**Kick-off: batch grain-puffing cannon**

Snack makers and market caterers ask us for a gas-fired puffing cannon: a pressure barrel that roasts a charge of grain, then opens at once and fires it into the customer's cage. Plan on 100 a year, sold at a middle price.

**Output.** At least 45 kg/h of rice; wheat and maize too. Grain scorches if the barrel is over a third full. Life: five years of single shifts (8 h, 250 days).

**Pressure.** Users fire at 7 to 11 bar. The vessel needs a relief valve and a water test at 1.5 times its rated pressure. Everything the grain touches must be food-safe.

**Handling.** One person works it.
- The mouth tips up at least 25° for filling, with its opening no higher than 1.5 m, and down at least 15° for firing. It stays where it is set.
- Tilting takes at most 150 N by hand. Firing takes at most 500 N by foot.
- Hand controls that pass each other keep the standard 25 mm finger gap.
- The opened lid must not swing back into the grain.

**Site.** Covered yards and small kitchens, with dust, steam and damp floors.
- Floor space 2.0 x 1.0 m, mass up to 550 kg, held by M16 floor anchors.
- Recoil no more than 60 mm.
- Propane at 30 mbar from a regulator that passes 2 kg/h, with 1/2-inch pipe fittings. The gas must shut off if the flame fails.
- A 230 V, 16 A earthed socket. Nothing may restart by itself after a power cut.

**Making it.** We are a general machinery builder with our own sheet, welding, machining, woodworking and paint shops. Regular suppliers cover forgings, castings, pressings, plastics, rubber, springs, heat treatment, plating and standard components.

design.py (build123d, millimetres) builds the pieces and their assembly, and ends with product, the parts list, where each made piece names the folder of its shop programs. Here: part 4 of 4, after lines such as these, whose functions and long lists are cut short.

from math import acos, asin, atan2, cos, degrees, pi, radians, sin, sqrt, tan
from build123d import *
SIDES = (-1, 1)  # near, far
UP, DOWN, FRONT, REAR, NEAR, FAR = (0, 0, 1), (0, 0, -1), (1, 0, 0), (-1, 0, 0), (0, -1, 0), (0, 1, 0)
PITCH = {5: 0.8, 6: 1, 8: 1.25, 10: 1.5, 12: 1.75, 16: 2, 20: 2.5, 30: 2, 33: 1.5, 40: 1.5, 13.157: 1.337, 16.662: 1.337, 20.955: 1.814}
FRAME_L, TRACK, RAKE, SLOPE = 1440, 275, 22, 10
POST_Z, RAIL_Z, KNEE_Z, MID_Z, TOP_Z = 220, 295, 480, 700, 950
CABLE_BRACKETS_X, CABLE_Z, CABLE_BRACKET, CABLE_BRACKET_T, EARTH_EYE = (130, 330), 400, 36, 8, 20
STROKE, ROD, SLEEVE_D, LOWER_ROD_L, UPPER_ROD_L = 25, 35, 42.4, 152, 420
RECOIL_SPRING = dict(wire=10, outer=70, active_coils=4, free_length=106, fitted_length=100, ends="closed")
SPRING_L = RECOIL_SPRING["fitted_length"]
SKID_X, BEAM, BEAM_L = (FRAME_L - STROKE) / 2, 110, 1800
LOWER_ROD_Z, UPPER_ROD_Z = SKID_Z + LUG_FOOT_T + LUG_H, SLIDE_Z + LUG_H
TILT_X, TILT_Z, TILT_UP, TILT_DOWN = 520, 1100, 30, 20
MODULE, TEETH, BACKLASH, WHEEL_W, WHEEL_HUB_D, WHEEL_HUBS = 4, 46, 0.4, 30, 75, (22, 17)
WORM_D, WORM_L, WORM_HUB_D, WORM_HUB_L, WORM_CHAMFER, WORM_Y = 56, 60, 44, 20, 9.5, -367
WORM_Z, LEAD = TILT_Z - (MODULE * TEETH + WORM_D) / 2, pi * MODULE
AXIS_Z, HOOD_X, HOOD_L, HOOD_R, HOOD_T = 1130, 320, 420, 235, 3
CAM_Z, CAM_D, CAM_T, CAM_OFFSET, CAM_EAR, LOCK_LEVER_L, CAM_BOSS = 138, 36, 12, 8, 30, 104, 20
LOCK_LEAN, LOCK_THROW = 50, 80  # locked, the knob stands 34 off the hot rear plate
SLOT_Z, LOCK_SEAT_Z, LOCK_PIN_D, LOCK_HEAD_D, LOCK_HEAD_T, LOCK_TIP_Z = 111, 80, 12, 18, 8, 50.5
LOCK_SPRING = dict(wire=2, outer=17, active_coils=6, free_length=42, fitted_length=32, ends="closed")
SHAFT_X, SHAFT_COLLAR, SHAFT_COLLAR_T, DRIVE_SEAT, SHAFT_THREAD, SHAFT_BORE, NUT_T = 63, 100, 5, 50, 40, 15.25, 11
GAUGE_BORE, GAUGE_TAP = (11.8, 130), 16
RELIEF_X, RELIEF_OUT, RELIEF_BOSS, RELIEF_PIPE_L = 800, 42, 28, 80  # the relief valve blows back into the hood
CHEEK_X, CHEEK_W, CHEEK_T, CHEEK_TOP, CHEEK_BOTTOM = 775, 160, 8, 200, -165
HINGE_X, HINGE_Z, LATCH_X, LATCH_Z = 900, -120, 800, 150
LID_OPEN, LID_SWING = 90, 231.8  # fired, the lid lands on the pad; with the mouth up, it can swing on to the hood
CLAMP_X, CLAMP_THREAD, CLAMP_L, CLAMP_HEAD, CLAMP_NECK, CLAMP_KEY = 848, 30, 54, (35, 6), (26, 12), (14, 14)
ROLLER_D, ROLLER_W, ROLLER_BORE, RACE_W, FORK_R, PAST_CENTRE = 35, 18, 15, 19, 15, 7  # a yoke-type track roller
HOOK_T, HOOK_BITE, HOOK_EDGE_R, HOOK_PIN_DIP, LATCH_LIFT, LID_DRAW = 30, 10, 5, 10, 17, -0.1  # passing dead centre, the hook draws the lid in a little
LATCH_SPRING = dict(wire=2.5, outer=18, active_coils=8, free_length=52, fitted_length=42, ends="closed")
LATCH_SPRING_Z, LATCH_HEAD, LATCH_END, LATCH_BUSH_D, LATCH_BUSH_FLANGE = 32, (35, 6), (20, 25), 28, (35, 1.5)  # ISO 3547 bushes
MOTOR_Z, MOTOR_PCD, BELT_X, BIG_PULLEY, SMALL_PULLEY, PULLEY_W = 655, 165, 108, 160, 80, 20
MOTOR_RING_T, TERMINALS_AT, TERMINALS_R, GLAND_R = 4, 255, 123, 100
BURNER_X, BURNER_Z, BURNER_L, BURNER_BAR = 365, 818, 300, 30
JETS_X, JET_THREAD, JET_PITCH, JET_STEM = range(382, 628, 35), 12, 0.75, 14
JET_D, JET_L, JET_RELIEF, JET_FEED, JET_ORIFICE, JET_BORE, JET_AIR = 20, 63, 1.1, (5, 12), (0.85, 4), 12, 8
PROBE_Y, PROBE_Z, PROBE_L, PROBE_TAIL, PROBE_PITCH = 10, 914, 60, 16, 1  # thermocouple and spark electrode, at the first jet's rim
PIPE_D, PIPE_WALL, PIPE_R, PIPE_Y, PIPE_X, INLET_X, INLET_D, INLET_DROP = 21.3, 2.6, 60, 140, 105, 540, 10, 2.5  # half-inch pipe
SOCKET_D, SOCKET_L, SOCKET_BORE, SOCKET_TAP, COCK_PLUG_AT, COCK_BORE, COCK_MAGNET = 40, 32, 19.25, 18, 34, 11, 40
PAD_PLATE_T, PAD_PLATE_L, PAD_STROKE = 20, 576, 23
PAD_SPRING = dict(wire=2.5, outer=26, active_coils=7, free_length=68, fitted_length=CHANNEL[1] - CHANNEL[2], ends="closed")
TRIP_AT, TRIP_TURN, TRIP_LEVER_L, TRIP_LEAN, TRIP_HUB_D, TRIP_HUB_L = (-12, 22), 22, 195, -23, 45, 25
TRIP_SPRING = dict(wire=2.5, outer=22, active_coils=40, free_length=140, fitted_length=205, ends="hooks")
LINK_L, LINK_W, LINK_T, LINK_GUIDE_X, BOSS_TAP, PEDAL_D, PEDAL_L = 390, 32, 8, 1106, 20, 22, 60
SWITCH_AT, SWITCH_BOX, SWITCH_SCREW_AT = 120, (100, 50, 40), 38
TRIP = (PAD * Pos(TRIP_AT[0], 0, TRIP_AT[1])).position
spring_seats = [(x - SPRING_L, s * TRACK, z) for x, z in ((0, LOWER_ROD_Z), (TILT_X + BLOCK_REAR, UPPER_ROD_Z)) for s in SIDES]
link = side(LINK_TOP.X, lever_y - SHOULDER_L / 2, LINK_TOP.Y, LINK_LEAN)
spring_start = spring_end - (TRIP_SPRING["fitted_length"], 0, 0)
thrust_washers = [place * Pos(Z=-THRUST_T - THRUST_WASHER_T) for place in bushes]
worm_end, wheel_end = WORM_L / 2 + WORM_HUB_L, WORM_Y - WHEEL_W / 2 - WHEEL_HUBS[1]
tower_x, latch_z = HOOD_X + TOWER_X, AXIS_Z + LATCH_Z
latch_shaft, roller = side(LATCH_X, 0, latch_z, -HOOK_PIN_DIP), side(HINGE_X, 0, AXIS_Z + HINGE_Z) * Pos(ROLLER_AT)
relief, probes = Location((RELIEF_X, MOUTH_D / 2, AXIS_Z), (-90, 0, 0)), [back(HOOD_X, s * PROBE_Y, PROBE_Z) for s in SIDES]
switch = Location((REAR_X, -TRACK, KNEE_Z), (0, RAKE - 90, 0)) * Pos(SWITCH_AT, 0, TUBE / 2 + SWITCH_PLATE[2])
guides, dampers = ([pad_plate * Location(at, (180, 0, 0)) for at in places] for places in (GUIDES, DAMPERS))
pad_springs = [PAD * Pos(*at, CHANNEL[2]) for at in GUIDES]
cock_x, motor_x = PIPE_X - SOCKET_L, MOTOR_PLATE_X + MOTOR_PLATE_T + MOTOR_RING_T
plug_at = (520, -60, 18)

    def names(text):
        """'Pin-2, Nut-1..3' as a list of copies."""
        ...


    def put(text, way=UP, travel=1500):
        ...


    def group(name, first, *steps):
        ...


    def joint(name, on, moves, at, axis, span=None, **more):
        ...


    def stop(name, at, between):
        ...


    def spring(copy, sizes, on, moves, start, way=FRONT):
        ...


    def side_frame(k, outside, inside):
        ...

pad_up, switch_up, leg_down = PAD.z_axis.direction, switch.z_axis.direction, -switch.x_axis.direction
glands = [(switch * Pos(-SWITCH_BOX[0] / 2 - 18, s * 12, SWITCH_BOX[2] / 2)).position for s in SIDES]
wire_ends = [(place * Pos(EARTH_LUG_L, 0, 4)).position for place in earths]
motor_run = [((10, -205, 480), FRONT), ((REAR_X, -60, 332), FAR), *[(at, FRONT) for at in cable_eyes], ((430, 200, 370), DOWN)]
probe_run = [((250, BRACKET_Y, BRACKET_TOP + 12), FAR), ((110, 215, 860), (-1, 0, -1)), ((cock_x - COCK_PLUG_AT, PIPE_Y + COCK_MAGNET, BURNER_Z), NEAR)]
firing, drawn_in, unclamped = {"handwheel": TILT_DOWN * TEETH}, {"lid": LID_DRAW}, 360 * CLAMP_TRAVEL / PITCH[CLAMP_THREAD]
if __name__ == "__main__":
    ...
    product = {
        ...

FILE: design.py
        "joints": [  # at 0 the gun is roasting: latched, clamped and unlocked, with the cock open and the switch on
            joint("frame recoil", "skid", "frame", (0, -TRACK, LOWER_ROD_Z), REAR, [0, STROKE], type="slide", holds_by="load"),
            joint("barrel recoil", "frame", "saddle", (TILT_X, -TRACK, UPPER_ROD_Z), REAR, [0, STROKE], type="slide", holds_by="load"),
            joint("handwheel", "saddle", "worm", (TILT_X, WORM_Y, WORM_Z), FRONT, [-TILT_UP * TEETH, TILT_DOWN * TEETH]),  # it also floats between its springs
            joint("tilt", "saddle", "carriage", (TILT_X, 0, TILT_Z), FAR, [-TILT_UP, TILT_DOWN]),
            joint("motor", "carriage", "rotor", (motor_x, 0, MOTOR_Z), FRONT),
            joint("tumble", "carriage", "barrel", (HOOD_X, 0, AXIS_Z), FRONT),
            joint("lid", "barrel", "beam", (HINGE_X, 0, AXIS_Z + HINGE_Z), FAR, [LID_DRAW, LID_SWING], after={"handwheel": -TILT_UP * TEETH, "throw": LATCH_LIFT}, holds_by="load"),
            joint("roller", "beam", "roller", roller.position, FAR),
            joint("clamp", "beam", "clamp screw", (HINGE_X, 0, AXIS_Z), FRONT, [0, unclamped], type="screw", pitch=PITCH[CLAMP_THREAD]),
            joint("swivel", "clamp screw", "lid", (CLAMP_X, 0, AXIS_Z), FRONT),
            joint("arrester", "frame", "pad", guides[0].position, -pad_up, [0, PAD_STROKE], type="slide", holds_by="load"),
            *[joint(f"damper {k}", "frame", f"rod {k}", at.position, -pad_up, [0, PAD_STROKE], type="slide") for k, at in enumerate(dampers, 1)],
            joint("latch", "barrel", "latch lever", (LATCH_X, 0, latch_z), NEAR, [0, LATCH_LIFT], after=drawn_in),
            joint("throw", "latch lever", "hook", (LATCH_X, 0, latch_z), NEAR, [0, LATCH_LIFT], after=drawn_in),
            joint("trip", "frame", "trip", TRIP, FAR, [0, TRIP_TURN], after={**firing, **drawn_in}),
            joint("pedal", "trip", "pedal", link.position, FAR),
            joint("lock", "carriage", "lock lever", (tower_x, 0, AXIS_Z + CAM_Z), FAR, [0, LOCK_THROW], holds_by=names("Lock pin-1, Lock cam-1")),
            joint("lock pin", "carriage", "lock pin", (tower_x, 0, AXIS_Z + LOCK_SEAT_Z), DOWN, [0, CAM_OFFSET], type="slide"),
            joint("gas", "carriage", "cock handle", (cock_x - COCK_PLUG_AT, PIPE_Y, BURNER_Z), FAR, [0, 90], holds_by=names("Gas cock-1, Cock handle-1")),
            joint("switch", "frame", "knob", switch.position, switch_up, [0, 90], holds_by=names("Switch box-1, Switch knob-1")),
        ],
        "stops": [
            stop("frame recoil", 0, "Lower rod-3, Guide lug-3"), stop("frame recoil", STROKE, "Lower rod-1, Guide lug-1"),
            stop("barrel recoil", 0, "Trunnion block-1, Guide lug-7"), stop("barrel recoil", STROKE, "Trunnion block-1, Stop sleeve-1"),
            stop("tilt", TILT_DOWN, "Stop peg-1, Tilt buffer-1"), stop("tilt", -TILT_UP, "Stop peg-2, Trunnion block-1"),
            stop("lid", LID_SWING, "Lid beam-1, Front ring-1"),  # with the mouth down, the pad stops it at LID_OPEN
            stop("clamp", unclamped, "Lid-1, Lid beam-1"),  # at 0 only the seal stops it, and it turns further as the seal wears
            stop("arrester", 0, "Guide buffer-1, Pad channel-1"), *[stop(f"damper {k}", PAD_STROKE, f"Damper rod-{k}, Damper-{k}") for k in (1, 2, 3, 4)],
            stop("lock", 0, "Lock cam-1, Bearing housing-1"), stop("lock", LOCK_THROW, "Lock cam-1, Bearing housing-1"),
            stop("trip", 0, "Pedal link-1, Shoulder screw-2"), stop("trip", TRIP_TURN, "Pedal link-1, Shoulder screw-2"),
        ],
        "loops": [{"between": ["pedal", "frame"], "type": "slot", "at": (LINK_GUIDE_X, link.position.Y, RAIL_Z), "axis": FAR, "along": link.x_axis.direction}],
        "couples": [
            {"follows": "tilt", "drive": "handwheel", "ratio": 1 / TEETH, "between": names("Worm wheel-1, Worm-1")},
            {"follows": "tumble", "drive": "motor", "ratio": SMALL_PULLEY / BIG_PULLEY, "between": names("Barrel pulley-1, Motor pulley-1"), "belt": "Belt-1"},
        ],
        "followers": [
            {"joint": "latch", "between": names("Latch lever-1, Trip peg-1"), "toward": -1},
            {"joint": "lock pin", "between": names("Lock pin-1, Lock cam-1"), "toward": -1},
            *[{"joint": f"damper {k}", "between": [f"Damper rod-{k}", "Pad plate-1"], "toward": -1} for k in (1, 2, 3, 4)],
        ],
        "springs": [
            *[spring(f"Recoil spring-{k + 1}", RECOIL_SPRING, *(("skid", "frame") if k < 2 else ("frame", "saddle")), seat) for k, seat in enumerate(spring_seats)],
            *[spring(f"Pad spring-{k + 1}", PAD_SPRING, "frame", "pad", place.position, pad_up) for k, place in enumerate(pad_springs)],
            *[{"copy": f"Disc springs-{k}", "from": ["worm", (TILT_X + s * worm_end, WORM_Y, WORM_Z)], "to": ["worm", seat.position]} for k, s, seat in zip((1, 2), SIDES, thrust_washers)],
            spring("Trip spring-1", TRIP_SPRING, "frame", "trip", spring_start),
            spring("Latch spring-1", LATCH_SPRING, "barrel", "hook", (CHEEK_X, 0, latch_z + LATCH_SPRING_Z)),
            spring("Lock spring-1", LOCK_SPRING, "carriage", "lock pin", (tower_x, 0, AXIS_Z + LOCK_SEAT_Z), UP),
        ],
        "cables": [  # three-core mains lead, motor lead with a hanging loop, earth wires to frame and motor, and the probes' leads
            {"d": 9, "finish": "black rubber", "through": [["frame", glands[0], leg_down], ["frame", (-8, -200, 440), FAR], ["frame", (90, -150, 330), DOWN],
                                                           ["skid", (260, -100, 20), FRONT], ["skid", plug_at, FRONT]]},
            {"d": 9, "finish": "black rubber", "through": [["frame", glands[1], leg_down], *[["frame", at, way] for at, way in motor_run],
                                                           ["carriage", (motor_x + TERMINALS_AT, -GLAND_R, MOTOR_Z - 55), UP]]},
            {"d": 3, "finish": "green plastic", "through": [["frame", (switch * Pos(-SWITCH_BOX[0] / 2, 0, 6)).position, leg_down], ["frame", wire_ends[0], leg_down]]},
            {"d": 3, "finish": "green plastic", "through": [["frame", wire_ends[0], FAR], *[["frame", Vector(at) + (-8, EARTH_EYE, 0), way] for at, way in motor_run],
                                                            ["carriage", wire_ends[1], UP]]},
            *[{"d": 3, "finish": finish, "through": [["carriage", (place * Pos(Z=PROBE_TAIL)).position, REAR], *[["carriage", Vector(at) + (4 * s, 0, 0), way] for at, way in probe_run]]}
              for s, place, finish in zip(SIDES, probes, ("copper", "black rubber"))],
        ],
        "order": [  # springs go in at their fitted length
            {"put": ["Skid beam-1"]}, put("Cross tie-1..2", FAR), put("Skid beam-2", FAR), put("Sleeper-1..2", DOWN), put("Skid screw-1..4"),
            put("Timber dog-1..2", NEAR), put("Timber dog-3..4", FAR), put("Wear plate-1..8"), put("Plate screw-1..16"),
            side_frame(1, NEAR, FAR),
            side_frame(2, FAR, NEAR),
            group("channel", "Pad channel-1", put("Damper seat-1..4", -pad_up)),
            group("frame", "@side 1", put("Cross tube-1..4", FAR), put("@side 2", FAR), put("@channel"), put("Front tie-1"), put("Switch plate-1", switch_up),
                  put("Cable bracket-1..2", NEAR, 100), put("Pad end plate-1, Link boss-1", NEAR), put("Pad end plate-2, Spring peg-1", FAR),
                  put("Foot stud-1..8", DOWN), put("Slide foot-1..8", DOWN),
                  *[{"put": names(nuts), "path": [(0, 0, 60), (0, s * 200, 0)]} for nuts, s in zip(("Foot nut-1..4", "Foot nut-5..8"), SIDES)]),
            put("@frame"), put("Tilt buffer-1..2"), put("Cable gland-1..2", FRONT, 40), put("Earth gland-1..2", REAR, 40), put("Recoil spring-1..2", REAR),
            {"put": names("Recoil spring-3..4"), "path": [(SPRING_L, 0, 0), (0, 0, 200)]},
            *[group(f"lug {k}", f"Lug foot-{k}", put(f"Guide lug-{k}"), put(f"Lug rib-{k}")) for k in (1, 2, 3, 4)],
            put("@lug 1", REAR), put("@lug 2", REAR), put("@lug 3", FRONT), put("@lug 4", FRONT), put("Timber washer-1..4", DOWN), put("Lug bolt-1..4", DOWN),
            group("burner", "Burner manifold-1", put("Burner hanger-1..2", FRONT), put("Burner cap-1", REAR), put("Burner cap-2", FRONT)),
            group("barrel", "Barrel shaft-1", put("Barrel head-1", FRONT), put("Barrel shell-1", FRONT), put("Barrel rib-1..4", FRONT), put("Barrel cone-1", FRONT),
                  group("muzzle", "Mouth-1", put("Relief screen-1", FAR), put("Mouth plate-1", REAR), put("Near cheek-1, Far cheek-1", FRONT)), put("@muzzle", FRONT),
                  put("Latch bush-1", NEAR), put("Latch bush-2", FAR)),
            group("rear wheel", "Rear hub-1", put("Rear spoke-1..3", REAR), put("Rear rim-1", REAR), put("Rear grip-1", REAR)),
            group("tilt wheel", "Tilt hub-1", put("Tilt spoke-1..3", REAR), put("Tilt rim-1", REAR), put("Tilt grip-1", REAR)),
            group("case", "Case back-1", put("Case band-1", NEAR), put("Case rim-1", NEAR)),
            group("lock", "Lock cam-1", put("Lock lever-1")),
            group("trigger", "Latch hub-1", put("Latch lever-1", FAR)),
            group("latch", "Latch shaft-1", put("Latch key-1", latch_shaft.x_axis.direction), put("@trigger", NEAR)),
            group("cap", "Bearing cap-1", put("Shaft seal-2", REAR)),
            group("door", "Lid beam-1", put("Clamp screw-1", REAR), put("Lid-1", REAR), put("Keeper pin-1..2", FAR), put("Roller race-1, Roller-1"), put("Roller pin-1", NEAR)),
            group("gun", "Rear plate-1", put("Side bar-1..2", FRONT), put("Front ring-1", FRONT), put("Hood-1", FRONT),
                  put("Keyed trunnion-1, Stop peg-1..2", NEAR), put("Plain trunnion-1, Stop peg-3..4", FAR),
                  put("@burner", DOWN), put("Motor bracket-1..2", DOWN), put("Gas pipe-1", FAR), put("Motor plate-1", REAR), put("Gas socket-1", REAR),
                  {"put": names("Burner jet-1..8"), "path": [(0, 0, 250), (600, 0, 0)]}, put("Gas cock-1, Cock handle-1", REAR),
                  put("Thermocouple-1, Spark electrode-1", REAR, 80), put("Shaft seal-1", FRONT),
                  put("@barrel", FRONT), put("Bearing cup-1, Bearing cone-1", REAR), put("Shaft key-2", FAR), put("Shaft sleeve-1", REAR),
                  put("Bearing housing-1", REAR), put("Flange bolt-1..8", REAR), put("Bearing cup-2, Bearing cone-2", REAR), put("Shim-1", REAR), put("@cap", REAR), put("Cap bolt-1..6", REAR),
                  put("Lock spring-1"), put("Lock pin-1"), put("@lock"), put("Cam pin-1", NEAR),
                  put("Motor ring-1", FRONT), put("Gear motor-1, Motor shaft-1", FRONT), put("Motor washer-1..4", REAR), put("Motor bolt-1..4", REAR),
                  put("Motor pulley-1", REAR), put("Set screw-1", UP, 60), put("Earth washer-2", NEAR), put("Earth lug-2", NEAR), put("Earth screw-2", NEAR),
                  put("Guard back-1", REAR), put("Shaft key-1", FAR), put("Barrel pulley-1", REAR), {"put": ["Belt-1"], "in_place": "wound"},  # laid on with the motor raised
                  put("Guard spacer-1..2", REAR), put("Belt guard-1", REAR), put("Guard bolt-1..2", REAR), put("@rear wheel", REAR), put("Shaft nut-1", REAR), put("Gauge-1", REAR),
                  group("hook", "Latch hook-1", put("Latch spring-1", REAR)), put("@hook"), put("@latch", FAR), put("Long pin-2", latch_shaft.x_axis.direction),
                  put("Latch washer-1", NEAR), put("Latch nut-1", NEAR), put("Relief valve-1", FAR), {"put": ["Relief pipe-1"], "path": [(-15, 0, 0), (0, 0, 60), (600, 0, 0)]},
                  put("Filter plug-1, Mouth seal-1", FRONT), {"put": ["@door"], "path": [(0, 0, -HOOK_BITE - ROLLER_D / 2 - 1), (400, 0, 0)]},
                  put("Hinge spacer-1..2", FRONT), put("Hinge pin-1", NEAR), put("Long pin-3", FRONT),
                  put("Trunnion block-1", NEAR), put("Trunnion block-2", FAR)),
            put("@gun"), put("Upper rod-1..2", REAR), put("Rod set screw-1..2"),
            put("@case", NEAR), put("Case pin-1..2", NEAR), put("Case bolt-1..3", NEAR), put("Wheel key-1", DOWN, 200), put("Wheel key-2", UP, 60),
            put("Worm wheel-1", NEAR), put("Wheel washer-1", NEAR), put("Wheel bolt-1", NEAR), put("Worm bush-1", REAR), put("Bush bolt-1..4", REAR),
            put("Worm-1", DOWN, 200), *[put(f"{name}-1..2", DOWN, 200) for name in ("Disc springs", "Thrust washer", "Thrust bearing")],
            put("Worm shaft-1", REAR), put("Short pin-3", NEAR), put("Worm bush-2", FRONT), put("Bush bolt-5..8", FRONT),
            put("@tilt wheel", REAR), put("Long pin-1", NEAR), put("Case cover-1", NEAR), put("Cover washer-1..6", NEAR), put("Cover screw-1..6", NEAR),
            group("pad", "Pad plate-1", *[put(layer, pad_up) for layer in ("Pad block-1", "Pad rubber-1", "Pad liner-1")]),
            put("Pad spring-1..4", pad_up, 100), {"put": ["@pad"], "path": [pad_up * 20, (600, 0, 0)]},
            *[group(f"guide {k}", f"Guide screw-{k}", put(f"Guide buffer-{k}", pad_up)) for k in (1, 2, 3, 4)],
            *[put(f"@guide {k}", -pad_up, 100) for k in (1, 2, 3, 4)], *[put(f"Damper-{k}, Damper rod-{k}", -pad_up, 120) for k in (1, 2, 3, 4)],
            group("lever", "Trip lever-1", put("Trip hub-1", FAR)),
            group("finger", "Trip finger-1", put("Trip hub-2, Spring peg-2", FAR), put("Trip peg-1", NEAR)),
            group("pedal", "Pedal link-1", put("Pedal-1", NEAR)),
            put("Trip shaft-1", NEAR), put("@lever", NEAR), put("@finger", FAR), put("Short pin-1..2"), put("@pedal", NEAR), put("Shoulder screw-1..2", NEAR), put("Trip spring-1"),
            *[put(text, switch_up) for text in ("Earth washer-1", "Earth lug-1", "Earth screw-1", "Switch box-1, Switch knob-1", "Switch screw-1..2")], put("Mains plug-1", NEAR),
        ],
        "carries": [{"on": ["Barrel shell-1"], "newtons": 60}],

        "spec": {
            "size": [BEAM_L, None, AXIS_Z + HOOD_R], "volts": 230, "watts": 750, "mates": [["Gas socket-1", "G1/2"], ["Barrel shaft-1", "G1/4"]],
            "hot": {copy: heat for heat, text in ((300, "Burner jet-1..8"), (250, "Barrel shell-1"), (200, "Hood-1"),
                                                  (140, "Rear plate-1, Burner hanger-1..2"), (80, "Burner manifold-1, Burner cap-1..2")) for copy in names(text)},
            "work": [{"drive": "handwheel", "by": "arm", "out": "tilt", "travel": TILT_UP + TILT_DOWN, "newtons": 200000}],
            "loads": [{"in": "Barrel shell-1", "bar": 12.4}, {"on": "Pedal-1", "newtons": 1000, "way": DOWN}, {"joint": "handwheel", "newtons": 300},
                      {"joint": "tilt", "newton_metres": 1100}, {"on": "Damper seat-1", "newtons": 8000, "way": -pad_up}],  # the last two are the shot's
            "flows": [{"of": "gas", "bar": 0.03, "in": (cock_x + 24, PIPE_Y, BURNER_Z), "out": (JETS_X[0], 0, BURNER_Z + 50), "bore": JET_ORIFICE[0]},
                      {"of": "steam", "bar": 12.4, "in": (TILT_X, 0, AXIS_Z), "out": (RELIEF_X, 0, AXIS_Z), "bore": 90},
                      {"of": "steam", "bar": 12.4, "in": (TILT_X, 0, AXIS_Z), "out": (SHAFT_X + 2 * GAUGE_TAP, 0, AXIS_Z), "bore": 6}],
        },
        "show": [
            {"move": {"motor": 720}, "seconds": 1.4, "steady": True},
            {"move": {"gas": 90, "switch": 90, "lock": LOCK_THROW}, "seconds": 0.7},
            {"move": {**firing, **drawn_in}, "seconds": 1.8},
            {"move": {"trip": TRIP_TURN}, "seconds": 0.6},
            {"move": {"throw": LATCH_LIFT / 2}, "seconds": 0.1},
            {"move": {"lid": LID_OPEN - 10, "trip": 0, "throw": 0, "barrel recoil": STROKE, "frame recoil": STROKE}, "seconds": 0.6},
            {"move": {"lid": LID_OPEN, "arrester": PAD_STROKE}, "seconds": 0.2},
            {"move": {"arrester": 0, "barrel recoil": 0, "frame recoil": 0}, "seconds": 0.8},
        ],
    }
